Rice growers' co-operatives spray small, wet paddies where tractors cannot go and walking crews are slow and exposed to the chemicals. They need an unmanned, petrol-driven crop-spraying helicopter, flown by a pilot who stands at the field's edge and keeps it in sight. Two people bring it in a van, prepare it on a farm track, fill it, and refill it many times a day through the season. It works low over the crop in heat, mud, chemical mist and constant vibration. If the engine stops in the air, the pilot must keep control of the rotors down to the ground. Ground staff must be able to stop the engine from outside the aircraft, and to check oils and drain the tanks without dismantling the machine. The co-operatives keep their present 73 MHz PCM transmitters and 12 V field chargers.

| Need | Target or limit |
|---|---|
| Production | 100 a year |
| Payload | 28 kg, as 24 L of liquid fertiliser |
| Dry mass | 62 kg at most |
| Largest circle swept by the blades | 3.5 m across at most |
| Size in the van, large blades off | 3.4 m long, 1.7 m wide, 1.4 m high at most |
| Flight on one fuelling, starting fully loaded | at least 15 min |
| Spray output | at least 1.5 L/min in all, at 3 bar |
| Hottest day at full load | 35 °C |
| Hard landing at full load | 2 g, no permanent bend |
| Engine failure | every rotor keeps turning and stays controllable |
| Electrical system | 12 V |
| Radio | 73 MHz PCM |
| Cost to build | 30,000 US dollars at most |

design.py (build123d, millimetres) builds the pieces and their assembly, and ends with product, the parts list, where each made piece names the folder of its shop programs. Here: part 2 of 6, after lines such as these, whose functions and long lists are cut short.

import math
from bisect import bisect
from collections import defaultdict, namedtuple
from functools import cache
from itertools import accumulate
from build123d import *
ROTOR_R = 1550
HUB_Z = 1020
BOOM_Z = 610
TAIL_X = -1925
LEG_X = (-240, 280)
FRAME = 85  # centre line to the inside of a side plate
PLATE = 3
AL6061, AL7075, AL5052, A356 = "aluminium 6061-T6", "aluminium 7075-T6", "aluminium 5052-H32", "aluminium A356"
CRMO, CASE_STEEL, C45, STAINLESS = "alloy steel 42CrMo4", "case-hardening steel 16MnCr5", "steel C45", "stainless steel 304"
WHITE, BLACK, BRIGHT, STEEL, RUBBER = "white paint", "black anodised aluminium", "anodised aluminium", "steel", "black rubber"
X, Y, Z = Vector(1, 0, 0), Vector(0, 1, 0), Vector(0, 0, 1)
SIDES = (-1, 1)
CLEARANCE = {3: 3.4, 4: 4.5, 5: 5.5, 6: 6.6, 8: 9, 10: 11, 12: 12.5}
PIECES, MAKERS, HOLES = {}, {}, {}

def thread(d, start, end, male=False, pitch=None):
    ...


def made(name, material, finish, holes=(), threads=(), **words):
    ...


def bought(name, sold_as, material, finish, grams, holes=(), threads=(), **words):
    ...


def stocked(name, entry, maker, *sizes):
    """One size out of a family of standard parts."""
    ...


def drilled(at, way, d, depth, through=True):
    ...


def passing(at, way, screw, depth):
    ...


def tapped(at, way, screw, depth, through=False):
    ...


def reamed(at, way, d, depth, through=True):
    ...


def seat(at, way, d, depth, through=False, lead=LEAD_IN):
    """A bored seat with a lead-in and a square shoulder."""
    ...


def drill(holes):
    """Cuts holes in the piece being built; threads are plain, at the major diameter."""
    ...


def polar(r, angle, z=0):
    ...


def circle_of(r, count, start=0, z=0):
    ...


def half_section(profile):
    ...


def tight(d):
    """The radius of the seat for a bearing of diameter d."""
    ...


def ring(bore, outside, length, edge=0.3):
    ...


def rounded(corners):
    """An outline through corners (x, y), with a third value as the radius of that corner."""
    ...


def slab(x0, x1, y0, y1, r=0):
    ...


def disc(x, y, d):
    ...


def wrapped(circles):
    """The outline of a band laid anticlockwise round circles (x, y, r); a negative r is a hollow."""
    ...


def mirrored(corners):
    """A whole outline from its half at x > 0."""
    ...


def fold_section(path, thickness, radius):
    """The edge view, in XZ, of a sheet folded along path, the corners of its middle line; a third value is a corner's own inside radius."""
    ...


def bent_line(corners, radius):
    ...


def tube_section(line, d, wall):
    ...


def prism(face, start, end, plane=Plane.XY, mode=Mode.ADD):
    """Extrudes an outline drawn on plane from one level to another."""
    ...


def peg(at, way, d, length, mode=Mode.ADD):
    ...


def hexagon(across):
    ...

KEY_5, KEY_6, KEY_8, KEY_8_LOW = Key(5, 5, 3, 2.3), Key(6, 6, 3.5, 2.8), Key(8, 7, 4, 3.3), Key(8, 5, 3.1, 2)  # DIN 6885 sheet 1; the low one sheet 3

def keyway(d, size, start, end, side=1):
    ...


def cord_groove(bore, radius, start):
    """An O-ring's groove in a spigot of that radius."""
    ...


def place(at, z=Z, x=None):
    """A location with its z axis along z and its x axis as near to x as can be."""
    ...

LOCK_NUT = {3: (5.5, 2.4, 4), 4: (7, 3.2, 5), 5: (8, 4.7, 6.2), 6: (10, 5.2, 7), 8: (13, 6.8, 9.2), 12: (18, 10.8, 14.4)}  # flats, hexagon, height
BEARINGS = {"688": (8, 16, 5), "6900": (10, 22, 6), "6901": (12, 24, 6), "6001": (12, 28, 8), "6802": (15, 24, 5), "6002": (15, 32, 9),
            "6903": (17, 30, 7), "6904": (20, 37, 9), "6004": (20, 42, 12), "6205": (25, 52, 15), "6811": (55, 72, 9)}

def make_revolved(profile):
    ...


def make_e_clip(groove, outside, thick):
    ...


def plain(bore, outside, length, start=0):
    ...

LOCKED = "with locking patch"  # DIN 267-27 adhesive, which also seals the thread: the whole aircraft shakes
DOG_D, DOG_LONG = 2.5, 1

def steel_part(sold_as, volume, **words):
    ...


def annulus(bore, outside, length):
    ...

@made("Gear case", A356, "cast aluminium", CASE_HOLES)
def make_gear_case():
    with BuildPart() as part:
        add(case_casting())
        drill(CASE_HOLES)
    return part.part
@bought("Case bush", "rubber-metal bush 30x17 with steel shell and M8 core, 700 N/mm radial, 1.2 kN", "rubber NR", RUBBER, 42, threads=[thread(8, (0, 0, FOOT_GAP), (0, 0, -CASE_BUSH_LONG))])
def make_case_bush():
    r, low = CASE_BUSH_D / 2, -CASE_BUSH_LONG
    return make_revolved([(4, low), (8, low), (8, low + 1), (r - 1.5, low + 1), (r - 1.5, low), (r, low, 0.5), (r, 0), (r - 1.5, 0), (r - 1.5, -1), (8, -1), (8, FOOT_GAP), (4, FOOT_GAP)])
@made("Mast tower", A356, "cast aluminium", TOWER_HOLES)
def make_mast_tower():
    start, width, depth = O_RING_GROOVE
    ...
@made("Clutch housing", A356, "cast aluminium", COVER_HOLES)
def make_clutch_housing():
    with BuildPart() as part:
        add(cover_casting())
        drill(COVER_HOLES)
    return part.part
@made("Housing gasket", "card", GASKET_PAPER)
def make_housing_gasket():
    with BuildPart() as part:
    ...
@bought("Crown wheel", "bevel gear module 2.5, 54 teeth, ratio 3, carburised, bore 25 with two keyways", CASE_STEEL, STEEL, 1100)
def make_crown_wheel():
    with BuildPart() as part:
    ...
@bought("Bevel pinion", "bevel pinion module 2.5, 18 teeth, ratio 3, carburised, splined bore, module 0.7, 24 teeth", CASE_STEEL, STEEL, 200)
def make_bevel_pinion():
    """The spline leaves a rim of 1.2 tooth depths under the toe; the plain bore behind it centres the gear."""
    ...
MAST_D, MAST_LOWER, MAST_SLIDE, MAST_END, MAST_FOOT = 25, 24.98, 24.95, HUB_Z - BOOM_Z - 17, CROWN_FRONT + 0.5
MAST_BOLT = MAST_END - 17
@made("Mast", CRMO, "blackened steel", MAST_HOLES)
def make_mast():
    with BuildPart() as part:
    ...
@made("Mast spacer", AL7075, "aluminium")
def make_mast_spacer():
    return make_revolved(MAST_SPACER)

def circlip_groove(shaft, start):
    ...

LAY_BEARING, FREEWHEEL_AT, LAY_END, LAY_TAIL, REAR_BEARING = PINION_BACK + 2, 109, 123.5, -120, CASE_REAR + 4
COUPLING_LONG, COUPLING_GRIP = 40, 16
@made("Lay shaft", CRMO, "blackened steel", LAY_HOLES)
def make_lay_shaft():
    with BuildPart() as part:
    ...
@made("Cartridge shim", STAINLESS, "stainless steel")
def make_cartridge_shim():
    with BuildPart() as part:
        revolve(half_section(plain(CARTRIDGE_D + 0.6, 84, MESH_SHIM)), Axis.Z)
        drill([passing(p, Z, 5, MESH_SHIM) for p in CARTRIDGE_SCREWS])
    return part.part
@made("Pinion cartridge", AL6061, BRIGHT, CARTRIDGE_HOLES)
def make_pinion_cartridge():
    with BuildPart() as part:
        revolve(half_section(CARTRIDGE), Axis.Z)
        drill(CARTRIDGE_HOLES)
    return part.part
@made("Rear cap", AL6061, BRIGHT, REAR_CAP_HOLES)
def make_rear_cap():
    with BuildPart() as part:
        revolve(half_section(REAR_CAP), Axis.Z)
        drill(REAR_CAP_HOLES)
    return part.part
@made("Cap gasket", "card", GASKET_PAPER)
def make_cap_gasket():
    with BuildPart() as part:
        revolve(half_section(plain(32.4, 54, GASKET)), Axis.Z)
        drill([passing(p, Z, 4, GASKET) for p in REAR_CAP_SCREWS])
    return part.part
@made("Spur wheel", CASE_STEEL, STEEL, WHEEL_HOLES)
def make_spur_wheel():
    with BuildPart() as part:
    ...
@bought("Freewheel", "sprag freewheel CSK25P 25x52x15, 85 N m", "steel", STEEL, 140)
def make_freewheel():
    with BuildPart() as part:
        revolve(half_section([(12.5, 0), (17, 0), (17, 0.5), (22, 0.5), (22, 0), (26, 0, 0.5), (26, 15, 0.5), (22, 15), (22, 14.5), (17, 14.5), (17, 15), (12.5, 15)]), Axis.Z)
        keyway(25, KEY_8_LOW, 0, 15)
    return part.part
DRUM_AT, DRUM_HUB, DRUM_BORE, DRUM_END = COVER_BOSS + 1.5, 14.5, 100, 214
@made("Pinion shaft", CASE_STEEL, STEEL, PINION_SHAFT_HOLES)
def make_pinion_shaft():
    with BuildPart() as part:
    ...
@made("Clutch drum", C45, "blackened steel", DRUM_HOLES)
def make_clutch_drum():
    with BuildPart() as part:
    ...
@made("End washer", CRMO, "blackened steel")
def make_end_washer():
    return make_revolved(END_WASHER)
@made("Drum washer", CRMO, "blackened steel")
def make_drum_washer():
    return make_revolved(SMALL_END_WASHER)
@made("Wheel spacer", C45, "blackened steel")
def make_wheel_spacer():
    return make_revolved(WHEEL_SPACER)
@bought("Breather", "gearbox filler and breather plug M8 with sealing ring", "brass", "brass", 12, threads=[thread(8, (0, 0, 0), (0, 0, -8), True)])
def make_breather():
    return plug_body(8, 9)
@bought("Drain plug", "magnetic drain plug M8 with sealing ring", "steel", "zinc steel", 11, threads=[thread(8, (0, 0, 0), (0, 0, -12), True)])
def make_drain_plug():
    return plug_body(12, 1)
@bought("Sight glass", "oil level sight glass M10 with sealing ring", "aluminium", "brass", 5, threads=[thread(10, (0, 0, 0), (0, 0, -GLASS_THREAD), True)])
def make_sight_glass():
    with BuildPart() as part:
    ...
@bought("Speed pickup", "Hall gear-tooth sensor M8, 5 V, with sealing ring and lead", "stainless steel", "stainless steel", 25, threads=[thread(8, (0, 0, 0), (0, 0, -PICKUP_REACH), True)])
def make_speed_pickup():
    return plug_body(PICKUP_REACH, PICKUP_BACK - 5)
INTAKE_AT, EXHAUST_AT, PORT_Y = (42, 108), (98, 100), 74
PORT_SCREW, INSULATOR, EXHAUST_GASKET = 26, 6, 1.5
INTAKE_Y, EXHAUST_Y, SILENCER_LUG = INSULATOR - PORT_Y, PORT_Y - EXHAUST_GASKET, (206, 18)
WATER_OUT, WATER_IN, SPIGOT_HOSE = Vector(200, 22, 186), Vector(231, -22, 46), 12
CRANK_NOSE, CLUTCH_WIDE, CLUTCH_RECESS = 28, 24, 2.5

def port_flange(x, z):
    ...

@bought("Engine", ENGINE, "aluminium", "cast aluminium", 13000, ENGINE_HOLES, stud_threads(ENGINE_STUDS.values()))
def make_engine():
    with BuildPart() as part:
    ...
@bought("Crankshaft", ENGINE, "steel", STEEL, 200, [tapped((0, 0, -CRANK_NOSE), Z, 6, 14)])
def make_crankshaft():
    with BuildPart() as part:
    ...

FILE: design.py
@bought("Clutch rotor", "centrifugal clutch rotor, three lined shoes with springs, 100 mm, engages at 3000 rpm, 45 N m", "steel", "#6b5a48 steel", 850)
def make_clutch_rotor():
    with BuildPart() as part:
        revolve(half_section([(8.51, CLUTCH_RECESS), (14, CLUTCH_RECESS), (14, 0), (20, 0), (20, 4), (30, 4), (30, 0), (DRUM_BORE / 2, 0, 1), (DRUM_BORE / 2, CLUTCH_WIDE - 2, 1), (20, CLUTCH_WIDE - 2), (20, CLUTCH_WIDE), (8.51, CLUTCH_WIDE)]), Axis.Z)
        for angle in (60, 180, 300):
            prism(Rot(0, 0, angle) * slab(31, 60, -4, 4), 0, CLUTCH_WIDE, mode=Mode.SUBTRACT)
        keyway(17, KEY_5, 0, CLUTCH_WIDE)
    return part.part


# Carburettor and silencer are measured from their flanges, z outward and y up or down as they stand.
CARB = "diaphragm carburettor 28 mm with throttle lever"
CARB_LONG, THROTTLE_AT, THROTTLE_TOP, THROTTLE_ARM = 66, 42, 30, 22
FUEL_INLET = Vector(-31, -22, 42)


def port_plate(thick, bore):
    """It lies behind a flange."""
    with BuildPart() as part:
        prism(port_flange(0, 0), -thick, 0)
        drill([drilled((0, 0, 0), -Z, bore, thick), *(passing((s * PORT_SCREW, 0, 0), -Z, 6, thick) for s in SIDES)])
    return part.part


@bought("Intake insulator", "carburettor insulator block 28 mm with a bonded FKM bead on each face", "phenolic laminate", "#5a3a22 plastic", 9)
def make_intake_insulator():
    return port_plate(INSULATOR, 28)


@bought("Exhaust gasket", "exhaust flange gasket 30 mm, graphite on steel", "steel", "grey paint", 5)
def make_exhaust_gasket():
    return port_plate(EXHAUST_GASKET, 30)


@bought("Carburettor", CARB, "aluminium", "cast aluminium", 330)
def make_carburettor():
    with BuildPart() as part:
        prism(port_flange(0, 0), 0, 7)
        peg((0, 0, 0), Z, 38, CARB_LONG)
        prism(slab(-19, 19, -32, 22, 4), THROTTLE_AT - 14, THROTTLE_AT + 14)
        peg(FUEL_INLET, X, 6, 14)
        drill([drilled((0, 0, 0), Z, 28, CARB_LONG), drilled((0, 22, THROTTLE_AT), -Y, 6.06, 44), *(passing((s * PORT_SCREW, 0, 0), Z, 6, 7) for s in SIDES)])
    return part.part


@bought("Throttle lever", CARB, "brass", "brass", 25, [tapped((0, THROTTLE_TOP, THROTTLE_AT + THROTTLE_ARM), -Y, 4, 7.9, True)])
def make_throttle_lever():
    with BuildPart() as part:
        peg((0, -21.9, THROTTLE_AT), Y, 6, 45)
        prism(wrapped([(0, THROTTLE_AT, 7), (0, THROTTLE_AT + THROTTLE_ARM, 4.5)]), -THROTTLE_TOP, -THROTTLE_TOP + 7.9, Plane.XZ)
        drill(HOLES["Throttle lever"])
    return part.part


@bought("Air filter", "foam air filter with clamp-on neck, 38 mm", "plastic", "black plastic", 110)
def make_air_filter():
    return make_revolved([(19, 0), (21.5, 0), (21.5, 22), (40, 24), (40, 58, 4), (0, 58), (0, 54), (14, 54), (14, 9), (19, 9)])


SILENCER_D, SILENCER_OUT, SILENCER_DOWN = 84, 66, 82
SILENCER_FOOT = Vector(EXHAUST_AT[0] - SILENCER_LUG[0], SILENCER_LUG[1] - EXHAUST_AT[1], 0)


@bought("Silencer", "double-walled, insulated stainless silencer with header flange, stay and tail pipe", "stainless steel", "stainless steel", 1500)
def make_silencer():
    """Its x runs aft."""
    with BuildPart() as part:
        prism(port_flange(0, 0), 0, 7)
        header = bent_line([(0, 0, 0), (0, 0, SILENCER_OUT), (0, -SILENCER_DOWN + 20, SILENCER_OUT)], 30)
        sweep(tube_section(header, 34, 0), header)
        revolve(Pos(0, -SILENCER_DOWN, SILENCER_OUT) * Rot(0, 90, 0) * half_section([(0, -95), (SILENCER_D / 2, -95, 14), (SILENCER_D / 2, 135, 14), (0, 135)]), Axis((0, -SILENCER_DOWN, SILENCER_OUT), X))
        peg((105, -SILENCER_DOWN, SILENCER_OUT - 24), -Y, 24, 205)
        peg(SILENCER_FOOT + X * 30, Z, 18, SILENCER_OUT - 30)
        prism(wrapped([(SILENCER_FOOT.X + x, SILENCER_FOOT.Y, 10) for x in (0, 30)]), 0, 7)
        drill([passing(SILENCER_FOOT, Z, 8, 7), drilled((105, -SILENCER_DOWN - 205, SILENCER_OUT - 24), Y, 21, 160, False), drilled((0, 0, 0), Z, 30, 20, False), *(passing((s * PORT_SCREW, 0, 0), Z, 6, 7) for s in SIDES)])
    return part.part


RADIATOR_AT, RADIATOR_SLOPE = Vector(400, 0, 789), 16
RADIATOR_LONG, RADIATOR_WIDE, RADIATOR_THICK = 330, 150, 28
RADIATOR_EARS, RADIATOR_EAR_Z, RADIATOR_EAR_Y = (-115, 90), -14, FRAME - 4
GRILLE_SCREWS = [(sx * 153, sy * 55) for sx in SIDES for sy in SIDES]
RADIATOR_CAP_X, RADIATOR_CAP_D = -RADIATOR_LONG / 2 + 13, 22
RADIATOR_IN, RADIATOR_OUT = Vector(134, 22, -40), Vector(134, -22, -40)
RADIATOR_SPIGOT = Vector(-math.cos(math.radians(RADIATOR_SLOPE)), 0, -math.sin(math.radians(RADIATOR_SLOPE)))  # level in the aircraft
RADIATOR_HOLES = [*(tapped((x, s * RADIATOR_EAR_Y, RADIATOR_EAR_Z), -Y * s, 5, 10) for x in RADIATOR_EARS for s in SIDES), *(tapped((x, y, RADIATOR_THICK), -Z, 4, 8) for x, y in GRILLE_SCREWS)]


@bought("Radiator", "aluminium radiator 330 x 150 x 28 with header tanks, expansion chamber and pressure cap", "aluminium", "dark grey paint", 1200, RADIATOR_HOLES)
def make_radiator():
    half, core = RADIATOR_LONG / 2, RADIATOR_LONG / 2 - 26
    with BuildPart() as part:
        prism(slab(-core, core, -RADIATOR_WIDE / 2, RADIATOR_WIDE / 2), 2, RADIATOR_THICK - 3)
        for s in SIDES:
            prism(slab(s * core, s * half, -RADIATOR_WIDE / 2 + 6, RADIATOR_WIDE / 2 - 6, 4), 0, RADIATOR_THICK)
            for x in RADIATOR_EARS:
                prism(wrapped([(x, RADIATOR_EAR_Z, 8), (x, 4, 11)]), s * RADIATOR_EAR_Y, s * (RADIATOR_EAR_Y - 14), Plane.XZ)
        add([Solid.make_box(2 * core - 8, 3, RADIATOR_THICK, Plane((4 - core, y - 1.5, 0))) for y in range(-60, 61, 10)], mode=Mode.SUBTRACT)
        for spigot in (RADIATOR_IN, RADIATOR_OUT):
            peg(spigot, -RADIATOR_SPIGOT, SPIGOT_HOSE, 20)
            peg((half - 13, spigot.Y, 2), -Z, 20, 46)
        peg((RADIATOR_CAP_X, -40, -14), Y, 32, 80)
        prism(Pos(RADIATOR_CAP_X, 0) * hexagon(0.86 * RADIATOR_CAP_D), RADIATOR_THICK, RADIATOR_THICK + 9)
        drill(RADIATOR_HOLES)
    return part.part


GRILLE_THICK = 1.5


@made("Grille", AL5052, "black paint")
def make_grille():
    with BuildPart() as part:
        prism(slab(-RADIATOR_LONG / 2 - 5, RADIATOR_LONG / 2 + 2, -72, 72, 14), 0, GRILLE_THICK)
        for x0, x1 in ((-135, -4), (4, 135)):
            for y in range(-52, 53, 26):
                prism(slab(x0, x1, y - 11, y + 11, 5), 0, GRILLE_THICK, mode=Mode.SUBTRACT)
        drill([drilled((RADIATOR_CAP_X, 0, 0), Z, RADIATOR_CAP_D + 3, GRILLE_THICK), *(passing((x, y, 0), Z, 4, GRILLE_THICK) for x, y in GRILLE_SCREWS)])
    return part.part


# ================================================================ control linkage, bought
BALL_D, BALL_HALF, ROD_END_LONG, ROD_STOP = 10, 6, 20, 11
ROD_END = "rod end M4 with 10 mm high-misalignment ball, self-locking thread"


@bought("Rod end", ROD_END, "PA6-GF30", "black plastic", 2, [tapped((ROD_END_LONG, 0, 0), -X, 4, 10.5, True)])
def make_rod_end():
    with BuildPart() as part:
        Cylinder(7.5, 4.5)
        revolve(Rot(0, 90, 0) * half_section([(0, 6), (2.2, 6), (3.4, 11), (3.4, ROD_END_LONG), (0, ROD_END_LONG)]), Axis.X)
        Sphere(BALL_D / 2 + 0.03, mode=Mode.SUBTRACT)
        drill(HOLES["Rod end"])
    return part.part


@bought("Rod end ball", ROD_END, "steel", STEEL, 3)
def make_rod_end_ball():
    with BuildPart() as part:
        Sphere(BALL_D / 2)
        Cylinder(3.1, 2 * BALL_HALF)
        Cylinder(2.05, 2 * BALL_HALF, mode=Mode.SUBTRACT)
    return part.part


def make_jam_nut():
    with BuildPart() as part:
        prism(hexagon(LOCK_NUT[4][0]), 0, 2)
        peg((0, 0, 0), Z, 4, 2, Mode.SUBTRACT)
    return part.part


JAM_NUT = stocked("Jam nut M4", {"bought": "ISO4035 M4", "finish": "stainless steel"}, make_jam_nut)


def make_clevis(slot):
    """DIN 71752: the pin lies along z through the origin, the thread runs out along x."""
    with BuildPart() as part:
        prism(rounded([(-5, -4, 3), (slot + 3, -4), (slot + 3, 4), (-5, 4, 3)]), -4, 4)
        peg((slot + 3, 0, 0), X, 8, 5)
        prism(slab(-6, slot, -5, 5), -2, 2, mode=Mode.SUBTRACT)
        drill([drilled((0, 0, -4), Z, 4, 8), tapped((slot + 8, 0, 0), -X, 4, 8, True)])
    return part.part


def clevis(slot):
    return stocked(f"Clevis 4x{slot}", steel_part(f"clevis DIN 71752 G4x{slot}", 50 * slot + 300, threads=[thread(4, (slot + 8, 0, 0), (slot, 0, 0))]), make_clevis, slot)


CLEVIS_GROOVE, E_CLIP_SIZE = 8.2, (3.2, 7, 0.6)
E_CLIP = stocked("E-clip", {"bought": "DIN6799 3.2", "flexible": True}, make_e_clip, *E_CLIP_SIZE)


@bought("Clevis pin", "headed clevis pin 4x10 with a groove for an E-clip", "stainless steel", "stainless steel", 1.2)
def make_clevis_pin():
    return make_revolved([(0, -1), (3, -1, 0.3), (3, 0), (2, 0), (2, CLEVIS_GROOVE), (1.6, CLEVIS_GROOVE), (1.6, CLEVIS_GROOVE + 0.65), (2, CLEVIS_GROOVE + 0.65), (2, 10, 0.4), (0, 10)])


LEVER_WIDE, PIVOT_LONG, PIVOT_THREAD, BUSH_D, BUSH_LONG = 9.6, 10, 6, 8, 8
PIVOT_PLAY = (PIVOT_LONG - LEVER_WIDE) / 2


@bought("Pivot screw", f"shoulder screw 6x10, thread M5x6, {LOCKED}", "steel", STEEL, 6, threads=[thread(5, (0, 0, 0), (0, 0, -PIVOT_THREAD), True)])
def make_pivot_screw():
    with BuildPart() as part:
        revolve(half_section([(0, -PIVOT_THREAD), (2.5, -PIVOT_THREAD, 0.5), (2.5, 0), (3, 0), (3, PIVOT_LONG), (5, PIVOT_LONG), (5, PIVOT_LONG + 4, 0.4), (0, PIVOT_LONG + 4)]), Axis.Z)
        prism(hexagon(3), PIVOT_LONG + 1.5, PIVOT_LONG + 4, mode=Mode.SUBTRACT)
    return part.part


@bought("Pivot bush", "PTFE-lined plain bush 6x8x8", "bronze", "bronze", 1.3)
def make_pivot_bush():
    return make_revolved(ring(6.05, BUSH_D, BUSH_LONG, 0.2))


def plain_bush(bore):
    return stocked(f"Plain bush {bore}", {"bought": f"PTFE-lined plain bush {bore}x{bore + 2}x{BUSH_LONG}", "material": "bronze", "finish": "bronze", "grams": round(annulus(bore, bore + 2, BUSH_LONG) * 0.0078, 1)},
                   make_revolved, ring(bore + 0.05, bore + 2, BUSH_LONG, 0.2))


Servo = namedtuple("Servo", "long wide deep ahead pitch rows screw")  # case; output from its end; tab holes along and across
SWASH_SERVO, SMALL_SERVO = Servo(66, 30, 58, 16, 76, 17, 4), Servo(41, 21, 39, 10.5, 52, 10, 3)
SERVO_RISE, SERVO_TAB, HORN_FACE = 12, 3, 23  # from the tabs' face: top of the case, tab thickness, face of the horn
SWASH_HORN, TAIL_HORN, THROTTLE_HORN = 32, 12, 22


def servo_screws(s):
    return [(s.long / 2 - s.ahead + i * s.pitch / 2, j * s.rows / 2) for i in SIDES for j in SIDES]


def servo_cutouts(s):
    return [slab(-s.ahead - 0.4, s.long - s.ahead + 0.4, -s.wide / 2 - 0.4, s.wide / 2 + 0.4, 1.5), *(disc(x, y, CLEARANCE[s.screw]) for x, y in servo_screws(s))]


NUT_BAR = (8, 6, SWASH_SERVO.rows + 10)
NUT_BAR_HOLES = [tapped((0, 0, s * SWASH_SERVO.rows / 2), Y, 4, NUT_BAR[1], True) for s in SIDES]


@made("Nut bar", AL6061, "aluminium", NUT_BAR_HOLES)
def make_nut_bar():
    wide, thick, long = NUT_BAR
    with BuildPart() as part:
        prism(slab(-wide / 2, wide / 2, 0, thick), -long / 2, long / 2)
        drill(NUT_BAR_HOLES)
    return part.part


def servo_lead(s):
    return Vector(-s.ahead, 0, SERVO_RISE - s.deep + 7)


def servo_case(s):
    """The output stands on z; the tabs' mounting face is z = 0."""
    middle = s.long / 2 - s.ahead
    with BuildPart() as part:
        prism(slab(-s.ahead, s.long - s.ahead, -s.wide / 2, s.wide / 2, 2), SERVO_RISE - s.deep, SERVO_RISE)
        prism(slab(middle - s.pitch / 2 - 4.5, middle + s.pitch / 2 + 4.5, -s.wide / 2, s.wide / 2, 2), -SERVO_TAB, 0)
        drill([drilled((0, 0, SERVO_RISE), -Z, 8.06, 14, False), *(passing((x, y, 0), -Z, s.screw, SERVO_TAB) for x, y in servo_screws(s))])
    return part.part


SPLINE_D, SPLINE_TOP = 8, HORN_FACE - 2
OUTPUT_HOLES = [tapped((0, 0, SPLINE_TOP), -Z, 3, 7)]


def spline(d):
    """A servo's spline, drawn with eight flats"""
    return rounded([tuple(p)[:2] for p in circle_of(d / 2, 8)])


def servo_output():
    with BuildPart() as part:
        peg((0, 0, SERVO_RISE - 13.9), Z, SPLINE_D, 15.9)
        prism(spline(SPLINE_D), SERVO_RISE + 2, SPLINE_TOP)
        drill(OUTPUT_HOLES)
    return part.part


def make_servo_horn(arm):
    with BuildPart() as part:
        prism(wrapped([(0, 0, 7), (arm, 0, 4.5)]), HORN_FACE - 8, HORN_FACE)
        prism(spline(SPLINE_D + 0.02), HORN_FACE - 8, SPLINE_TOP, mode=Mode.SUBTRACT)
        drill([tapped((arm, 0, HORN_FACE), -Z, 4, 8, True), passing((0, 0, HORN_FACE), -Z, 3, 2)])
    return part.part


def servo_horn(arm):
    entry = {"bought": f"splined aluminium horn, {arm} mm, M4", "material": "aluminium", "finish": BRIGHT, "grams": arm // 4 + 2, "threads": [thread(4, (arm, 0, HORN_FACE), (arm, 0, HORN_FACE - 8))]}
    return stocked(f"Horn {arm}", entry, make_servo_horn, arm)


BIG, FAST, LIGHT = "brushless servo 12 V, 5 N m, 0.17 s per 60 deg", "brushless servo 12 V, 2 N m, 0.1 s per 60 deg", "servo 12 V, 1 N m, 0.12 s per 60 deg"


@bought("Swash servo", BIG, "aluminium", BLACK, 230)
def make_swash_servo():
    return servo_case(SWASH_SERVO)


@bought("Swash servo output", BIG, "steel", STEEL, 8, OUTPUT_HOLES)
def make_swash_servo_output():
    return servo_output()


@bought("Tail servo", FAST, "aluminium", BLACK, 78)
def make_tail_servo():
    return servo_case(SMALL_SERVO)


@bought("Tail servo output", FAST, "steel", STEEL, 8, OUTPUT_HOLES)
def make_tail_servo_output():
    return servo_output()


@bought("Throttle servo", LIGHT, "plastic", "black plastic", 60)
def make_throttle_servo():
    return servo_case(SMALL_SERVO)


@bought("Throttle servo output", LIGHT, "steel", STEEL, 8, OUTPUT_HOLES)
def make_throttle_servo_output():
    return servo_output()


RODS = {}  # length of each control rod, set where its two balls are placed
ROD_THREAD = 12


def make_control_rod(length):
    return make_revolved([(0, 0), (2, 0, 0.4), (2, length, 0.4), (0, length)])


def control_rod(name, between):
    length = RODS.setdefault(name, round(between - 2 * ROD_STOP))
    if name not in PIECES:
        ends = [thread(4, (0, 0, 0), (0, 0, ROD_THREAD), True), thread(4, (0, 0, length), (0, 0, length - ROD_THREAD), True)]
        made(name, STAINLESS, "stainless steel", threads=ends)(lambda: make_control_rod(length))
    return length


# ================================================================ swashplate
SWASH_Z = 875
TURNING_FLAT, TURNING_BALL_Z = 38, 11
FIXED_LOW, FIXED_TOP, FIXED_ARM, FIXED_BALL_Z = -14, -1.5, 54, -7.5
SERVO_ANGLES = (0, 120, 240)
SPHERICAL = "spherical plain bearing GEH25C 25x47x28, PTFE-lined bore"


@bought("Swash ball", SPHERICAL, "steel", STEEL, 110)
def make_swash_ball():
    with BuildPart() as part:
        Sphere(20.3)
        Box(50, 50, 28, mode=Mode.INTERSECT)
        Cylinder(MAST_D / 2, 28, mode=Mode.SUBTRACT)
    return part.part


@bought("Swash ball race", SPHERICAL, "steel", STEEL, 85)
def make_swash_ball_race():
    with BuildPart() as part:
        revolve(half_section([(0, -9), (23.5, -9, 0.5), (23.5, 9, 0.5), (0, 9)]), Axis.Z)
        Sphere(20.33, mode=Mode.SUBTRACT)
    return part.part


TURNING_RING = [(21.5, -15, 0.5), (27.5, -15, 0.5), *circlip_groove(55, FIXED_TOP - 9.9), (27.5, FIXED_TOP), (30, FIXED_TOP, 0.3), (30, 4), (39.5, 4, 0.5), (39.5, TURNING_BALL_Z + 9, 0.5),
                (tight(47), TURNING_BALL_Z + 9, 0.5), (tight(47), TURNING_BALL_Z - 9), (21.5, TURNING_BALL_Z - 9)]
RACE_KEEPERS = circle_of(26.7, 2, 45, TURNING_BALL_Z + 9)  # washers under two screws shut the ball's race in
TURNING_HOLES = [*(tapped(polar(TURNING_FLAT, a, TURNING_BALL_Z), polar(-1, a), 4, 9.5) for a in (0, 90, 180, 270)), *(tapped(p, -Z, 3, 7) for p in RACE_KEEPERS)]


@made("Turning ring", AL7075, BLACK, TURNING_HOLES)
def make_turning_ring():
    with BuildPart() as part:
        revolve(half_section(TURNING_RING), Axis.Z)
        Box(2 * TURNING_FLAT, 2 * TURNING_FLAT, 60, mode=Mode.INTERSECT)
        drill(TURNING_HOLES)
    return part.part


FIXED_D, STAY_ARM = 90, FRAME - PLATE - 2 * BALL_HALF
FIXED_ARMS = [*((a, FIXED_ARM) for a in SERVO_ANGLES), (180, STAY_ARM)]
KEEPER_SCREWS, KEEPER_THICK = circle_of(40.5, 6, 30, FIXED_TOP), 1.5
FIXED_HOLES = [
    seat((0, 0, FIXED_TOP), -Z, 71.96, 9),  # P7, which stays tight when warm
    *(tapped(p, -Z, 3, 9) for p in KEEPER_SCREWS),
    *(tapped(polar(reach, a, FIXED_BALL_Z), polar(-1, a), 4, 9.5) for a, reach in FIXED_ARMS),
]


@made("Fixed ring", AL7075, BLACK, FIXED_HOLES)
def make_fixed_ring():
    with BuildPart() as part:
        prism(disc(0, 0, FIXED_D), FIXED_LOW, FIXED_TOP)
        for angle, reach in FIXED_ARMS:
            prism(Rot(0, 0, angle) * rounded([(36, -13), (reach, -5, 1), (reach, 5, 1), (36, 13)]), FIXED_LOW, FIXED_TOP)
        fillet([e for e in part.edges().filter_by(Axis.Z) if abs(math.hypot(e.center().X, e.center().Y) - FIXED_D / 2) < 0.01], 8)
        prism(disc(0, 0, 66), FIXED_LOW, FIXED_TOP, mode=Mode.SUBTRACT)
        drill(FIXED_HOLES)
    return part.part


@made("Keeper ring", STAINLESS, "stainless steel")  # it clamps the bearing's outer ring all round
def make_keeper_ring():
    with BuildPart() as part:
        revolve(half_section(plain(66, FIXED_D - 1, KEEPER_THICK, 0)), Axis.Z)
        drill([passing((p.X, p.Y, 0), Z, 3, KEEPER_THICK) for p in KEEPER_SCREWS])
    return part.part


# ================================================================ rotor head
# Head pieces are drawn with the first blade along +x; it leads with its -y edge.
WASHOUT_Z, WASHOUT_FACE, WASHOUT_HALF, DRIVE_PIN_X = 940, 21, 11, 18
WASHOUT_IN, PADDLE_ARM, LEVER_HIGH, TONGUE = TURNING_FLAT + BALL_HALF, 42, 12, 3.8
WASHOUT_HOLES = [
    reamed((0, 0, WASHOUT_HALF), -Z, MAST_D, 2 * WASHOUT_HALF),
    *(reamed((s * DRIVE_PIN_X, 0, WASHOUT_HALF), -Z, 4.03, 2 * WASHOUT_HALF) for s in SIDES),
    *(tapped((0, s * WASHOUT_FACE, 0), -Y * s, 5, WASHOUT_FACE - MAST_D / 2 + 0.5, True) for s in SIDES),
]


@made("Washout base", AL7075, BLACK, WASHOUT_HOLES)
def make_washout_base():
    with BuildPart() as part:
        prism(rounded(mirrored([(7, -WASHOUT_FACE, 2), (23, -4, 4), (23, 4, 4), (7, WASHOUT_FACE, 2)])), -WASHOUT_HALF, WASHOUT_HALF)
        drill(WASHOUT_HOLES)
    return part.part


LEVER_IN = WASHOUT_FACE + PIVOT_PLAY
LEVER_OUT = LEVER_IN + LEVER_WIDE
WASHOUT_LEVER_HOLES = [reamed((0, LEVER_OUT, 0), -Y, BUSH_D, LEVER_WIDE), tapped((PADDLE_ARM, LEVER_OUT, 0), -Y, 4, LEVER_WIDE, True), reamed((-WASHOUT_IN, TONGUE / 2, 0), -Y, 4.03, TONGUE)]


@made("Washout lever", AL7075, BLACK, WASHOUT_LEVER_HOLES)
def make_washout_lever():
    tip = -WASHOUT_IN - 5
    plan = [(PADDLE_ARM + 6, LEVER_IN, 2), (PADDLE_ARM + 6, LEVER_OUT, 2), (-16, LEVER_OUT, 8), (-35.5, 11, 6), (-35.5, TONGUE / 2, 3.2), (tip, TONGUE / 2), (tip, -TONGUE / 2), (-28.5, -TONGUE / 2, 3), (-28.5, 7, 6), (-14, LEVER_IN, 6)]
    with BuildPart() as part:
        prism(rounded(plan), -LEVER_HIGH / 2, LEVER_HIGH / 2)
        drill(WASHOUT_LEVER_HOLES)
    return part.part


HUB_HALF, HUB_WIDE, HUB_LOW = 28, 22, -52
SEESAW_UP, SEESAW_HALF, SEESAW_HIGH, SEESAW_MIDDLE, SEESAW_SWING, CHEEK_WIDE = 70, 50, 8, 11, 15, 12
CHEEK_IN = SEESAW_MIDDLE + PIVOT_PLAY
CHEEK_OUT = CHEEK_IN + LEVER_WIDE
SEESAW_STOP = SEESAW_UP - SEESAW_HIGH / math.cos(math.radians(SEESAW_SWING)) - CHEEK_WIDE * math.tan(math.radians(SEESAW_SWING))
# The spindle teeters on a steel pin, which takes the rotor's lift and torque; the dampers only centre it, and its barrel stops in the hub's bore.
DAMPER_BORE, DAMPER_D, DAMPER_LONG, SPINDLE_D = 22, 32, 12, 20
TEETER_D, TEETER_SWING, BARREL_D, HUB_BORE = 12, 4, 26, 28
BARREL_HALF = round((HUB_BORE - BARREL_D * math.cos(math.radians(TEETER_SWING))) / 2 / math.sin(math.radians(TEETER_SWING)), 1)
HUB_HOLES = [
    seat((0, 0, HUB_LOW), Z, MAST_D, MAST_END + BOOM_Z - HUB_Z - HUB_LOW),
    *(reamed((s * DRIVE_PIN_X, 0, HUB_LOW), Z, 4, 10, False) for s in SIDES),
    reamed((0, HUB_WIDE, MAST_BOLT + BOOM_Z - HUB_Z), -Y, 8.03, 2 * HUB_WIDE),
    drilled((HUB_HALF, 0, 0), -X, HUB_BORE, 2 * HUB_HALF),
    reamed((0, HUB_WIDE, 0), -Y, TEETER_D + 2, 2 * HUB_WIDE),
    *(seat((s * HUB_HALF, 0, 0), -X * s, DAMPER_D - 0.5, DAMPER_LONG) for s in SIDES),
    reamed((CHEEK_OUT, 0, SEESAW_UP), -X, BUSH_D, 2 * CHEEK_OUT),
    drilled((0, HUB_WIDE, 39), -Y, 24, 2 * HUB_WIDE),
]


@made("Rotor hub", AL7075, BLACK, HUB_HOLES)
def make_rotor_hub():
    top = SEESAW_UP + 10
    side = mirrored([(23, HUB_LOW, 2), (23, -28, 8), (HUB_HALF, -21, 3), (HUB_HALF, 21, 3), (CHEEK_OUT, 30, 8), (CHEEK_OUT, top), (CHEEK_IN, top), (CHEEK_IN, SEESAW_STOP)])
    end = mirrored([(HUB_WIDE, HUB_LOW), (HUB_WIDE, 14, 8), (CHEEK_WIDE, 26, 9), (CHEEK_WIDE, top, 9)])
    with BuildPart() as part:
        prism(rounded(side), -HUB_WIDE, HUB_WIDE, Plane.XZ)
        prism(rounded(end), -HUB_HALF, HUB_HALF, Plane.YZ, Mode.INTERSECT)
        drill(HUB_HOLES)
    return part.part


GRIP_IN, GRIP_WEB, GRIP_THRUST, SPINDLE_END = 60, 114, 127, 137
FORK_FROM, BLADE_BOLT, GRIP_END, FORK_GAP, FORK_HALF = 145, 185, 204, 38.1, 25.5
GRIP_D, GRIP_BORE, GRIP_CORE, FORK_D, GRIP_FLAT, HORN_SCREWS, HORN_SEAT_END = 47, 37, 30, 59, 22, (76, 91), 100
SPINDLE_HALF = [(BARREL_D / 2, BARREL_HALF), (DAMPER_BORE / 2 + 1, BARREL_HALF), (DAMPER_BORE / 2, BARREL_HALF + 1), (DAMPER_BORE / 2, HUB_HALF, 0.3), (SPINDLE_D / 2, HUB_HALF),
                (SPINDLE_D / 2, SPINDLE_END, 0.5), (0, SPINDLE_END)]
SPINDLE = [*((r, -z, *c) for r, z, *c in SPINDLE_HALF[::-1]), *SPINDLE_HALF]
SPINDLE_HOLES = [*(tapped((0, 0, s * SPINDLE_END), -Z * s, 8, 19) for s in SIDES), reamed((BARREL_D / 2, 0, 0), -X, TEETER_D, BARREL_D)]

TEETER_CLIP, TEETER_END, TEETER_FIT = HUB_WIDE + 0.2, HUB_WIDE + 3.5, TEETER_D + 0.02  # pressed into the spindle
TEETER_PIN = [(0, -TEETER_END), (TEETER_FIT / 2, -TEETER_END, 0.5), *circlip_groove(TEETER_FIT, -TEETER_CLIP - 1.3), *circlip_groove(TEETER_FIT, TEETER_CLIP), (TEETER_FIT / 2, TEETER_END, 0.5), (0, TEETER_END)]


@made("Teeter pin", CRMO, "blackened steel")
def make_teeter_pin():
    return make_revolved(TEETER_PIN)


@made("Spindle", CRMO, "blackened steel", SPINDLE_HOLES)
def make_spindle():
    with BuildPart() as part:
        revolve(half_section(SPINDLE), Axis.Z)
        drill(SPINDLE_HOLES)
    return part.part


@bought("Damper", "rubber damper bush 22x32x12, 60 Shore A", "rubber NR", RUBBER, 7)
def make_damper():
    return make_revolved(ring(DAMPER_BORE, DAMPER_D, DAMPER_LONG, 1))


NECK = [(10.05, 0, 0.3), (13.3, 0, 0.3), (13.3, 2.5, 0.5), (12.2, 2.5), (12.2, GRIP_IN - HUB_HALF, 0.3), (10.05, GRIP_IN - HUB_HALF, 0.3)]
GRIP_BEARING_WIDE = BEARINGS["6904"][2]
GRIP_SPACER_LONG, GRIP_COLLAR_R = GRIP_WEB - GRIP_IN - GRIP_BEARING_WIDE, GRIP_CORE / 2 - 0.3  # its collar keeps it in line until the spindle is in
GRIP_SPACER = [(10.1, 0, 0.5), (12.2, 0, 0.3), (12.2, GRIP_SPACER_LONG - 5), (GRIP_COLLAR_R, GRIP_SPACER_LONG - 5, 0.3), (GRIP_COLLAR_R, GRIP_SPACER_LONG - 2, 0.3), (12.2, GRIP_SPACER_LONG - 2),
               (12.2, GRIP_SPACER_LONG, 0.3), (10.1, GRIP_SPACER_LONG, 0.5)]
SPINDLE_WASHER_THICK, SPINDLE_WASHER_R, SPINDLE_CORD, THRUST_SEAT_THICK = 7, GRIP_BORE / 2 - 0.15, 2, 4  # the washer's O-ring keeps the grease in
SPINDLE_WASHER = [(4.2, 0, 0.3), (SPINDLE_WASHER_R, 0, 0.3), *cord_groove(GRIP_BORE, SPINDLE_WASHER_R, SPINDLE_CORD), (SPINDLE_WASHER_R, SPINDLE_WASHER_THICK, 0.3), (4.2, SPINDLE_WASHER_THICK, 0.3)]
THRUST_SEAT = [(15, 0), (GRIP_BORE / 2 - 0.05, 0, 0.3), (GRIP_BORE / 2 - 0.05, THRUST_SEAT_THICK, 0.3), (10.25, THRUST_SEAT_THICK, 0.3), (10.25, 0.5), (15, 0.5)]


@made("Spindle sleeve", AL7075, BLACK)
def make_spindle_sleeve():
    return make_revolved(NECK)


@made("Grip spacer", AL7075, "aluminium")  # between the inner rings of a grip's radial bearings
def make_grip_spacer():
    return make_revolved(GRIP_SPACER)


@made("Spindle washer", CRMO, "blackened steel")
def make_spindle_washer():
    return make_revolved(SPINDLE_WASHER)


@made("Thrust seat", CRMO, "blackened steel")  # it backs the whole thrust washer, and bears on the outer ring behind it only
def make_thrust_seat():
    return make_revolved(THRUST_SEAT)


# The grip lies with its z along the span, its x toward the trailing edge and its y up.
GRIP_MOUTH, GRIP_LEAD = 38, 1.8  # the O-ring passes the mouth freely, and a 16 degree cone leads it into the bore
GRIP = [(tight(GRIP_BORE), GRIP_IN, 0.5), (GRIP_D / 2, GRIP_IN, 1), (GRIP_D / 2, GRIP_WEB + 8), (FORK_D / 2, FORK_FROM - 4), (FORK_D / 2, GRIP_END - 12), (FORK_D / 2 - 7, GRIP_END),
        (GRIP_MOUTH / 2, GRIP_END), (GRIP_MOUTH / 2, FORK_FROM), (tight(GRIP_BORE), FORK_FROM - GRIP_LEAD),
        (tight(GRIP_BORE), GRIP_WEB), (GRIP_CORE / 2, GRIP_WEB), (GRIP_CORE / 2, GRIP_IN + GRIP_BEARING_WIDE), (tight(GRIP_BORE), GRIP_IN + GRIP_BEARING_WIDE)]
GRIP_HOLES = [*(tapped((-GRIP_FLAT, 0, z), X, 5, GRIP_FLAT - GRIP_CORE / 2 + 0.5, True) for z in HORN_SCREWS), reamed((0, FORK_HALF, BLADE_BOLT), -Y, 12.03, 2 * FORK_HALF)]


@made("Blade grip", AL7075, BLACK, GRIP_HOLES)
def make_blade_grip():
    with BuildPart() as part:
        revolve(half_section(GRIP), Axis.Z)
        Box(FORK_D, 2 * FORK_HALF, 2 * GRIP_END, mode=Mode.INTERSECT)
        prism(slab(-FORK_GAP / 2, FORK_GAP / 2, FORK_FROM, GRIP_END + 20, 6.5), -FORK_D, FORK_D, Plane.YZ, Mode.SUBTRACT)
        prism(slab(-FORK_D, -GRIP_FLAT, -GRIP_D, GRIP_D), GRIP_IN, HORN_SEAT_END, mode=Mode.SUBTRACT)
        drill(GRIP_HOLES)
    return part.part


HORN_THICK, HORN_FACE_Y, MIXER_X, MIXER_SWASH, MIXER_BELL = 7, 39, 8, -16, 30
HORN_HOLES = [*(passing((x, -GRIP_FLAT - HORN_THICK, 0), Y, 5, HORN_THICK) for x in HORN_SCREWS), tapped((MIXER_X, -HORN_FACE_Y, 0), Y, 5, 10, True)]


@made("Pitch horn", AL7075, BLACK, HORN_HOLES)
def make_pitch_horn():
    outer, inner = -GRIP_FLAT - HORN_THICK, -HORN_FACE_Y + 10
    plan = [(HORN_SEAT_END - 1, -GRIP_FLAT), (GRIP_IN, -GRIP_FLAT, 3), (GRIP_IN - 14, inner, 8), (0, inner, 2), (0, -HORN_FACE_Y, 2), (16, -HORN_FACE_Y, 2), (21, -HORN_FACE_Y + 2, 8), (52, -HORN_FACE_Y + 2, 8), (67, outer, 8), (HORN_SEAT_END - 1, outer, 2)]
    with BuildPart() as part:
        prism(rounded(plan), -7, 7)
        drill(HORN_HOLES)
    return part.part


MIXER_HOLES = [reamed((0, 0, LEVER_WIDE), -Z, BUSH_D, LEVER_WIDE), *(tapped((x, 0, LEVER_WIDE), -Z, 4, LEVER_WIDE, True) for x in (MIXER_SWASH, MIXER_BELL))]


@made("Mixing lever", AL7075, BLACK, MIXER_HOLES)
def make_mixing_lever():
    with BuildPart() as part:
        prism(wrapped([(MIXER_BELL, 0, 4.5), (0, 0, 7), (MIXER_SWASH, 0, 4.5), (0, 0, 7)]), 0, LEVER_WIDE)
        drill(MIXER_HOLES)
    return part.part


BELL_X, BELL_Y, BAR_D, BAR_HALF = 19, 42, 6, 570
SEESAW_HOLES = [
    *(drilled((0, s * SEESAW_HALF, 0), -Y * s, 7.5, SEESAW_HALF) for s in SIDES),
    *(reamed((0, s * SEESAW_HALF, 0), -Y * s, BUSH_D, BUSH_LONG, False) for s in SIDES),
    *(tapped((s * SEESAW_MIDDLE, 0, 0), -X * s, 5, SEESAW_MIDDLE, True) for s in SIDES),
    *(tapped((s * BELL_X, -s * BELL_Y, 0), -X * s, 4, 9.5) for s in SIDES),
]


@made("Seesaw", AL7075, BLACK, SEESAW_HOLES)
def make_seesaw():
    half = [(-7, -SEESAW_HALF, 1), (BELL_X, -SEESAW_HALF, 3), (BELL_X, -BELL_Y + 6, 3), (7, -BELL_Y + 12, 7), (7, -14, 7), (SEESAW_MIDDLE, -8, 3), (SEESAW_MIDDLE, 8, 3), (7, 14, 7)]
    with BuildPart() as part:
        prism(rounded(half + [(-x, -y, r) for x, y, r in half]), -SEESAW_HIGH, SEESAW_HIGH)
        drill(SEESAW_HOLES)
    return part.part


ARM_IN, ARM_WIDE, ARM_TIP = SEESAW_HALF + 0.15, 10, 12
BAR_ARM_HOLES = [reamed((0, ARM_IN + ARM_WIDE, 0), -Y, BAR_D + 0.03, ARM_WIDE), tapped((-10, ARM_IN + ARM_WIDE / 2, 0), X, 4, 7.5, True), tapped((PADDLE_ARM, ARM_TIP, 0), Y, 4, 9.5)]


@made("Bar arm", AL7075, BLACK, BAR_ARM_HOLES)
def make_bar_arm():
    out = ARM_IN + ARM_WIDE
    plan = [(-10, ARM_IN, 1), (20, ARM_IN, 10), (PADDLE_ARM - 4.5, 32, 10), (PADDLE_ARM - 4.5, ARM_TIP, 1), (PADDLE_ARM + 4.5, ARM_TIP, 1), (PADDLE_ARM + 4.5, 36, 18), (24, out, 18), (-10, out, 1)]
    with BuildPart() as part:
        prism(rounded(plan), -LEVER_HIGH / 2, LEVER_HIGH / 2)
        drill(BAR_ARM_HOLES)
    return part.part


PADDLE_FROM, PADDLE_LONG, PADDLE_CHORD, PADDLE_THICK = 410, 150, 90, 14
BAR_THREAD, PADDLE_PIN = 13, PADDLE_LONG - 20  # the nut takes a paddle's pull, the pin keeps its pitch
BAR_HOLES = [*(reamed((0, BAR_D / 2, s * (PADDLE_FROM + PADDLE_PIN)), -Y, 2, BAR_D) for s in SIDES),
             *(drilled((-s * BAR_D / 2, 0, s * (ARM_IN + ARM_WIDE / 2)), X * s, DOG_D + 0.05, DOG_LONG, False) for s in SIDES)]  # the dimples clock the arms to the paddles
PADDLE_HOLES = [drilled((0, PADDLE_THICK / 2, PADDLE_PIN), -Y, 2, PADDLE_THICK)]


@made("Stabiliser bar", STAINLESS, "stainless steel", BAR_HOLES, [thread(6, (0, 0, s * BAR_HALF), (0, 0, s * (BAR_HALF - BAR_THREAD)), True) for s in SIDES])
def make_stabiliser_bar():
    with BuildPart() as part:
        revolve(half_section([(0, -BAR_HALF), (BAR_D / 2, -BAR_HALF, 0.5), (BAR_D / 2, BAR_HALF, 0.5), (0, BAR_HALF)]), Axis.Z)
        drill(BAR_HOLES)
    return part.part


def aerofoil(nose, chord, thick, edge, blunt=0.0):
    """A symmetric four-digit section along +x from its nose; blunt (0 to 1) fills it out to the flat-sided root."""
    upper = []
    for k in range(1, 17):
        f = (1 - math.cos(math.pi * k / 16)) / 2
        foil = 5 * (0.2969 * math.sqrt(f) - 0.126 * f - 0.3516 * f ** 2 + 0.2843 * f ** 3 - 0.1036 * f ** 4) * (thick - 0.3 * edge) + edge / 2 * f
        full = thick / 2 * math.sqrt(1 - max(1 - 4 * f, 0) ** 2) - (thick - edge) / 2 * max(4 * f - 3, 0) ** 2
        upper.append(Vector(nose + chord * f, foil + (full - foil) * blunt))
    lower = [Vector(p.X, -p.Y) for p in upper]
    return Wire([Edge.make_spline([*upper[::-1], Vector(nose, 0), *lower], parameters=list(range(33))), Edge.make_line(lower[-1], upper[-1])])


@made("Paddle", "ASA", "dark grey plastic", PADDLE_HOLES)
def make_paddle():
    with BuildPart() as part:
        extrude(Face(aerofoil(-PADDLE_CHORD / 4, PADDLE_CHORD, PADDLE_THICK, 1.6)), PADDLE_LONG, dir=Z)
        peg((0, 0, 0), Z, BAR_D + 0.4, PADDLE_LONG, Mode.SUBTRACT)
        drill(PADDLE_HOLES)
    return part.part


def blade_body(stations):
    """A blade along y, chord along x, through stations (radius, nose, chord, thickness, trailing edge, bluntness)."""
    return Solid.make_loft([Plane.XZ.offset(-r) * aerofoil(*rest) for r, *rest in stations], ruled=True)


CHORD, ROOT_THICK, ROOT_PLATE, ROOT_FROM, ROOT_TO, ROOT_WIDE = 135, 28, 5, BLADE_BOLT - 26, BLADE_BOLT + 118, 32
ROOT_SCREWS = (BLADE_BOLT + 43, BLADE_BOLT + 88)
BLADE_NOSE, OUTER_THICK, TRAILING_EDGE = -35, 16, 2
BLADE = [(ROOT_FROM, -32, 64, ROOT_THICK, 14, 1), (ROOT_TO, -32, 64, ROOT_THICK, 14, 1), (430, BLADE_NOSE, CHORD, 18, TRAILING_EDGE, 0),
         (ROTOR_R - 50, BLADE_NOSE, CHORD, OUTER_THICK, TRAILING_EDGE, 0), (ROTOR_R, -22, CHORD - 18, 11, TRAILING_EDGE, 0)]
BLADE_BUSH_D = 16
BLADE_HOLES = [drilled((0, BLADE_BOLT, ROOT_THICK / 2), -Z, BLADE_BUSH_D, ROOT_THICK), *(passing((0, y, ROOT_THICK / 2), -Z, 6, ROOT_THICK) for y in ROOT_SCREWS)]
# A drawn brass profile on a tongue along the nose brings the blade's centre of gravity ahead of the quarter chord, against flutter
WEIGHT_SPAN, WEIGHT_DEEP, WEIGHT_COVER, WEIGHT_CORNER = (470, 1490), 17, 0.5, 0.4
NOSE_TONGUE_LONG, NOSE_TONGUE_THICK, GLUE_LINE = 4, 5, 0.1
WEIGHT_MITRE, MITRE_GAP, NOTCH_CORNER, NOTCH_OPEN = 60, 2, 6, 12  # a mitre leads its pull into the wood at the inner end; the outer end has a shoulder
WEIGHT_LONG, WEIGHT_PLACE = WEIGHT_SPAN[1] - WEIGHT_SPAN[0], place((BLADE_NOSE + WEIGHT_DEEP, WEIGHT_SPAN[1], 0), -Y, X)


def nose_cut(deep):
    front, back, outer = BLADE_NOSE - NOTCH_OPEN, BLADE_NOSE + deep, WEIGHT_SPAN[1] + NOTCH_CORNER
    inner = lambda x: WEIGHT_SPAN[0] - MITRE_GAP + (x - BLADE_NOSE - WEIGHT_DEEP) * math.tan(math.radians(WEIGHT_MITRE))
    return rounded([(front, inner(front)), (back, inner(back), NOTCH_CORNER), (back, outer, NOTCH_CORNER), (front, outer)])


NOSE_NOTCH, NOSE_REBATE = nose_cut(WEIGHT_DEEP - NOSE_TONGUE_LONG), nose_cut(WEIGHT_DEEP)
WEIGHT_FOIL = Face(aerofoil(WEIGHT_COVER - WEIGHT_DEEP, CHORD, OUTER_THICK - 2 * WEIGHT_COVER, TRAILING_EDGE))


def mitred_length(section):
    with BuildPart() as part:
        extrude(section, WEIGHT_LONG + 2 * WEIGHT_DEEP, dir=Z)
        split(bisect_by=Plane.XY.offset(WEIGHT_LONG).rotated((0, WEIGHT_MITRE, 0)), keep=Keep.BOTTOM)
    return part.part


@made("Main blade", "spruce", WHITE, BLADE_HOLES)
def make_main_blade():
    with BuildPart() as part:
        add(blade_body(BLADE))
        prism(NOSE_NOTCH, -ROOT_THICK, ROOT_THICK, mode=Mode.SUBTRACT)
        for side in SIDES:
            prism(NOSE_REBATE, side * NOSE_TONGUE_THICK / 2, side * ROOT_THICK, mode=Mode.SUBTRACT)
        drill(BLADE_HOLES)
    return part.part


@made("Nose weight", "brass CW617N", "brass")  # abraded, primed and bonded with toughened epoxy
def make_nose_weight():
    groove = NOSE_TONGUE_THICK / 2 + GLUE_LINE
    with BuildPart() as part:
        with BuildSketch(mode=Mode.PRIVATE) as section:
            add(WEIGHT_FOIL)
            add(slab(0, CHORD, -OUTER_THICK, OUTER_THICK), mode=Mode.SUBTRACT)
            add(slab(-NOSE_TONGUE_LONG - 2 * GLUE_LINE, CHORD, -groove, groove), mode=Mode.SUBTRACT)
            fillet(section.vertices(), WEIGHT_CORNER)
        add(mitred_length(section.sketch))
    return part.part


@bought("Slot filler", "white epoxy casting resin, poured and sanded flush", "epoxy resin", WHITE, 33)
def make_slot_filler():
    with BuildPart() as part:
        add(blade_body(BLADE))
        prism(NOSE_REBATE, -ROOT_THICK, ROOT_THICK, mode=Mode.INTERSECT)
        prism(NOSE_REBATE - NOSE_NOTCH, -NOSE_TONGUE_THICK / 2, NOSE_TONGUE_THICK / 2, mode=Mode.SUBTRACT)
        add(WEIGHT_PLACE * mitred_length(WEIGHT_FOIL), mode=Mode.SUBTRACT)
    return part.part


@made("Root plate", AL7075, BLACK)
def make_root_plate():
    with BuildPart() as part:
        prism(wrapped([(0, BLADE_BOLT - 4, ROOT_WIDE / 2 + 2), (0, ROOT_TO - ROOT_WIDE / 2, ROOT_WIDE / 2)]), 0, ROOT_PLATE)
        drill([drilled((0, BLADE_BOLT, 0), Z, BLADE_BUSH_D + 0.1, ROOT_PLATE), *(passing((0, y, 0), Z, 6, ROOT_PLATE) for y in ROOT_SCREWS)])
    return part.part


BLADE_BUSH = ring(12.03, BLADE_BUSH_D - 0.1, ROOT_THICK + 2 * ROOT_PLATE)


@made("Blade bush", STAINLESS, "stainless steel")
def make_blade_bush():
    return make_revolved(BLADE_BUSH)


# ================================================================ boom and tail drive
BOOM_D, BOOM_WALL, BOOM_FRONT = 80, 1.5, -150
TAIL_NECK, TAIL_SPIGOT_END, TAIL_BACK = 50, 80, -32  # along the boom from the tail rotor's axis
BOOM_REAR = TAIL_X + TAIL_NECK
BOOM_BORE = BOOM_D - 2 * BOOM_WALL
BOOM_PLUG_R = BOOM_BORE / 2 - 0.25  # of what slides into the raw tube
CARRIER_X = (-560, -990, -1410)
TAIL_SCREW_X, TAIL_SCREW_ANGLES = 73, (0, 90, 180)
ROD_Y, ROD_Z = -20.5, -61  # tail pitch rod, from the boom's axis
# The boom lies with its z along the aircraft's x, its x to the left and its y up.
BOOM_HOLES = [*(passing(polar(BOOM_D / 2, a, x), polar(-1, a), 4, 3) for x in CARRIER_X for a in (90, 270)),
              *(passing(polar(BOOM_D / 2, a, TAIL_X + TAIL_SCREW_X), polar(-1, a), 4, 3) for a in TAIL_SCREW_ANGLES)]


@made("Boom", AL6061, WHITE, BOOM_HOLES)
def make_boom():
    with BuildPart() as part:
        revolve(half_section(plain(BOOM_BORE, BOOM_D, BOOM_FRONT - BOOM_REAR, BOOM_REAR)), Axis.Z)
        drill(BOOM_HOLES)
    return part.part


SHAFT_D, SHAFT_WALL = 14, 2
TAIL_INPUT_END = 100
SHAFT_FRONT, SHAFT_REAR = LAY_TAIL - COUPLING_LONG + 2 * COUPLING_GRIP, TAIL_X + TAIL_INPUT_END + COUPLING_LONG - 2 * COUPLING_GRIP
SHAFT_HOLES = [reamed((SHAFT_D / 2, 0, z), -X, 5.03, SHAFT_D) for z in (SHAFT_REAR + COUPLING_GRIP / 2, SHAFT_FRONT - COUPLING_GRIP / 2)]


@made("Drive shaft", AL6061, "aluminium", SHAFT_HOLES)
def make_drive_shaft():
    with BuildPart() as part:
        revolve(half_section(plain(SHAFT_D - 2 * SHAFT_WALL, SHAFT_D, SHAFT_FRONT - SHAFT_REAR, SHAFT_REAR)), Axis.Z)
        drill(SHAFT_HOLES)
    return part.part


COUPLING_SCREWS, COUPLING_FLAT = (COUPLING_GRIP / 2, COUPLING_LONG - COUPLING_GRIP / 2), 15


def make_coupling(bore):
    """Bore at z = 0, the drive shaft at the other end; in each hub a screw goes in from +x, through the shaft, into the far wall."""
    waist = [(16, COUPLING_GRIP), (13, COUPLING_GRIP), (13, COUPLING_LONG - COUPLING_GRIP), (16, COUPLING_LONG - COUPLING_GRIP)]
    profile = [(bore / 2, 0, 0.5), (16, 0, 0.5), *waist, (16, COUPLING_LONG, 0.5), (SHAFT_D / 2, COUPLING_LONG, 0.5), (SHAFT_D / 2, COUPLING_LONG - COUPLING_GRIP), (4, COUPLING_LONG - COUPLING_GRIP), (4, COUPLING_GRIP), (bore / 2, COUPLING_GRIP)]
    with BuildPart() as part:
        revolve(half_section(profile), Axis.Z)
        prism(slab(COUPLING_FLAT, 20, -10, 10), 0, COUPLING_LONG, mode=Mode.SUBTRACT)
        drill([hole for z in COUPLING_SCREWS for hole in (drilled((16, 0, z), -X, 5.1, 16), tapped((-16, 0, z), X, 5, 12, True))])
    return part.part


def coupling(bore):
    entry = {"bought": f"flexible shaft coupling 32x40, 12.5 N m and 25 at peak, bored {bore} and {SHAFT_D}, for cross screws M5", "material": "aluminium", "finish": BRIGHT, "grams": 65,
             "threads": [thread(5, (-7.5, 0, z), (-16, 0, z)) for z in COUPLING_SCREWS]}
    return stocked(f"Coupling {bore}x{SHAFT_D}", entry, make_coupling, bore)


CARRIER_WIDE = 14
CARRIER = [(12, -CARRIER_WIDE / 2, 0.3), (BOOM_PLUG_R, -CARRIER_WIDE / 2, 1), (BOOM_PLUG_R, CARRIER_WIDE / 2, 1), (tight(30), CARRIER_WIDE / 2, 0.5), (tight(30), -3.5), (12, -3.5)]
CARRIER_HOLES = [*(tapped(polar(BOOM_PLUG_R, a), polar(-1, a), 4, 12) for a in (90, 270)), *(drilled(polar(26.5, a, CARRIER_WIDE / 2), -Z, 16, CARRIER_WIDE) for a in (0, 45, 135, 180, 225, 315))]


# A setting bar through the lightening holes spaces and clocks the three carriers while they go into the boom and get their screws.
@made("Shaft carrier", AL6061, "aluminium", CARRIER_HOLES)
def make_shaft_carrier():
    with BuildPart() as part:
        revolve(half_section(CARRIER), Axis.Z)
        drill(CARRIER_HOLES)
    return part.part


@bought("Shaft collar", "rubber bearing sleeve 14x17x12", "rubber NBR", RUBBER, 1.2)
def make_shaft_collar():
    return make_revolved(plain(SHAFT_D - 0.4, 17.4, 12, -6))


GUIDE_LOW = -46
ROD_GUIDE_HOLES = [passing((0, GUIDE_LOW, 0), Y, 4, 8), drilled((ROD_Y, ROD_Z, 6), -Z, 8, 12)]


@made("Rod guide", "acetal (POM)", "white plastic", ROD_GUIDE_HOLES)
def make_rod_guide():
    outline = [(9, GUIDE_LOW, 1), (9, -30), (-24, -20), (ROD_Y - 7, ROD_Z - 7, 6), (ROD_Y + 7, ROD_Z - 7, 6), (ROD_Y + 9, GUIDE_LOW, 3.2)]
    with BuildPart() as part:
        prism(rounded(outline), -6, 6)
        peg((0, 0, -6), Z, BOOM_D, 12, Mode.SUBTRACT)
        drill(ROD_GUIDE_HOLES)
    return part.part


# Root fairing, its formers and the braces
FAIRING_FRONT, FAIRING_REAR, FAIRING_R, FAIRING_LOW, FAIRING_SHEET = -385, -770, 46, -88, 1
FORMER_X, RING_WIDE, SLIT = (-530, -755), 16, 5
BRACE_Z, BRACE_FACE, FAIRING_SCREW_Z = -100, 38, -70
FORMER_HOLES = [seat((0, 0, RING_WIDE / 2), -Z, BOOM_D, RING_WIDE, True), drilled((ROD_Y, ROD_Z, RING_WIDE / 2), -Z, 12, RING_WIDE), drilled((-ROD_Y, ROD_Z, RING_WIDE / 2), -Z, 22, RING_WIDE),
                passing((BRACE_FACE, BRACE_Z, 0), -X, 6, 2 * BRACE_FACE), *(tapped((s * FAIRING_R, FAIRING_SCREW_Z, 0), -X * s, 4, 8.5) for s in SIDES)]


@made("Boom former", AL6061, WHITE, FORMER_HOLES)
def make_boom_former():
    with BuildPart() as part:
        prism(rounded(mirrored([(BRACE_FACE, BRACE_Z - 8, 2), (BRACE_FACE, FAIRING_LOW, 7), (FAIRING_R, FAIRING_LOW + 8, 3), (FAIRING_R, 0)])), -RING_WIDE / 2, RING_WIDE / 2)
        Cylinder(FAIRING_R, RING_WIDE)
        prism(slab(-SLIT / 2, SLIT / 2, BRACE_Z - 9, 0), -RING_WIDE, RING_WIDE, mode=Mode.SUBTRACT)
        drill(FORMER_HOLES)
    return part.part


FAIRING_MID = FAIRING_R + FAIRING_SHEET / 2
FAIRING = [(-FAIRING_MID, FAIRING_LOW), (-FAIRING_MID, FAIRING_MID), (FAIRING_MID, FAIRING_MID), (FAIRING_MID, FAIRING_LOW)]


@made("Root fairing", AL5052, WHITE)
def make_root_fairing():
    """Its y runs along the boom."""
    with BuildPart() as part:
        extrude(Pos(0, FAIRING_REAR, 0) * fold_section(FAIRING, FAIRING_SHEET, FAIRING_R), FAIRING_FRONT - FAIRING_REAR, dir=Y)
        drill([passing((-FAIRING_R - 1, x, FAIRING_SCREW_Z), X, 4, 2 * FAIRING_R + 2) for x in FORMER_X])
    return part.part


BRACE_D, BRACE_WALL, EYE_THICK, EYE_REACH, EYE_PLUG = 16, 2, 8, 26, 25
BRACE_FOOT_Z = 380
BRACE_SPAN = math.hypot(FORMER_X[1] - LEG_X[0], BOOM_Z + BRACE_Z - BRACE_FOOT_Z)
BRACE_LONG, BRACE_PIN = BRACE_SPAN - 2 * EYE_REACH, 13
BRACE_HOLES = [reamed((BRACE_D / 2, 0, z), -X, 4, BRACE_D) for z in (BRACE_PIN, BRACE_LONG - BRACE_PIN)]


@made("Brace", AL6061, WHITE, BRACE_HOLES)
def make_brace():
    with BuildPart() as part:
        revolve(half_section(plain(BRACE_D - 2 * BRACE_WALL, BRACE_D, BRACE_LONG)), Axis.Z)
        drill(BRACE_HOLES)
    return part.part


EYE = [(0, -9), (BRACE_D / 2 - 0.1, -9, 3), (BRACE_D / 2 - 0.1, EYE_REACH, 0.3), (5.9, EYE_REACH), (5.9, EYE_REACH + EYE_PLUG, 0.8), (0, EYE_REACH + EYE_PLUG)]
EYE_FLATS = EYE_REACH - 2
EYE_HOLES = [passing((0, EYE_THICK / 2, 0), -Y, 6, EYE_THICK), reamed((6, 0, EYE_REACH + BRACE_PIN), -X, 4, 12)]


@made("Brace eye", AL6061, BRIGHT, EYE_HOLES)
def make_brace_eye():
    with BuildPart() as part:
        revolve(half_section(EYE), Axis.Z)
        for s in SIDES:
            prism(slab(-BRACE_D, BRACE_D, s * EYE_THICK / 2, s * BRACE_D), -10, EYE_FLATS, mode=Mode.SUBTRACT)
        drill(EYE_HOLES)
    return part.part
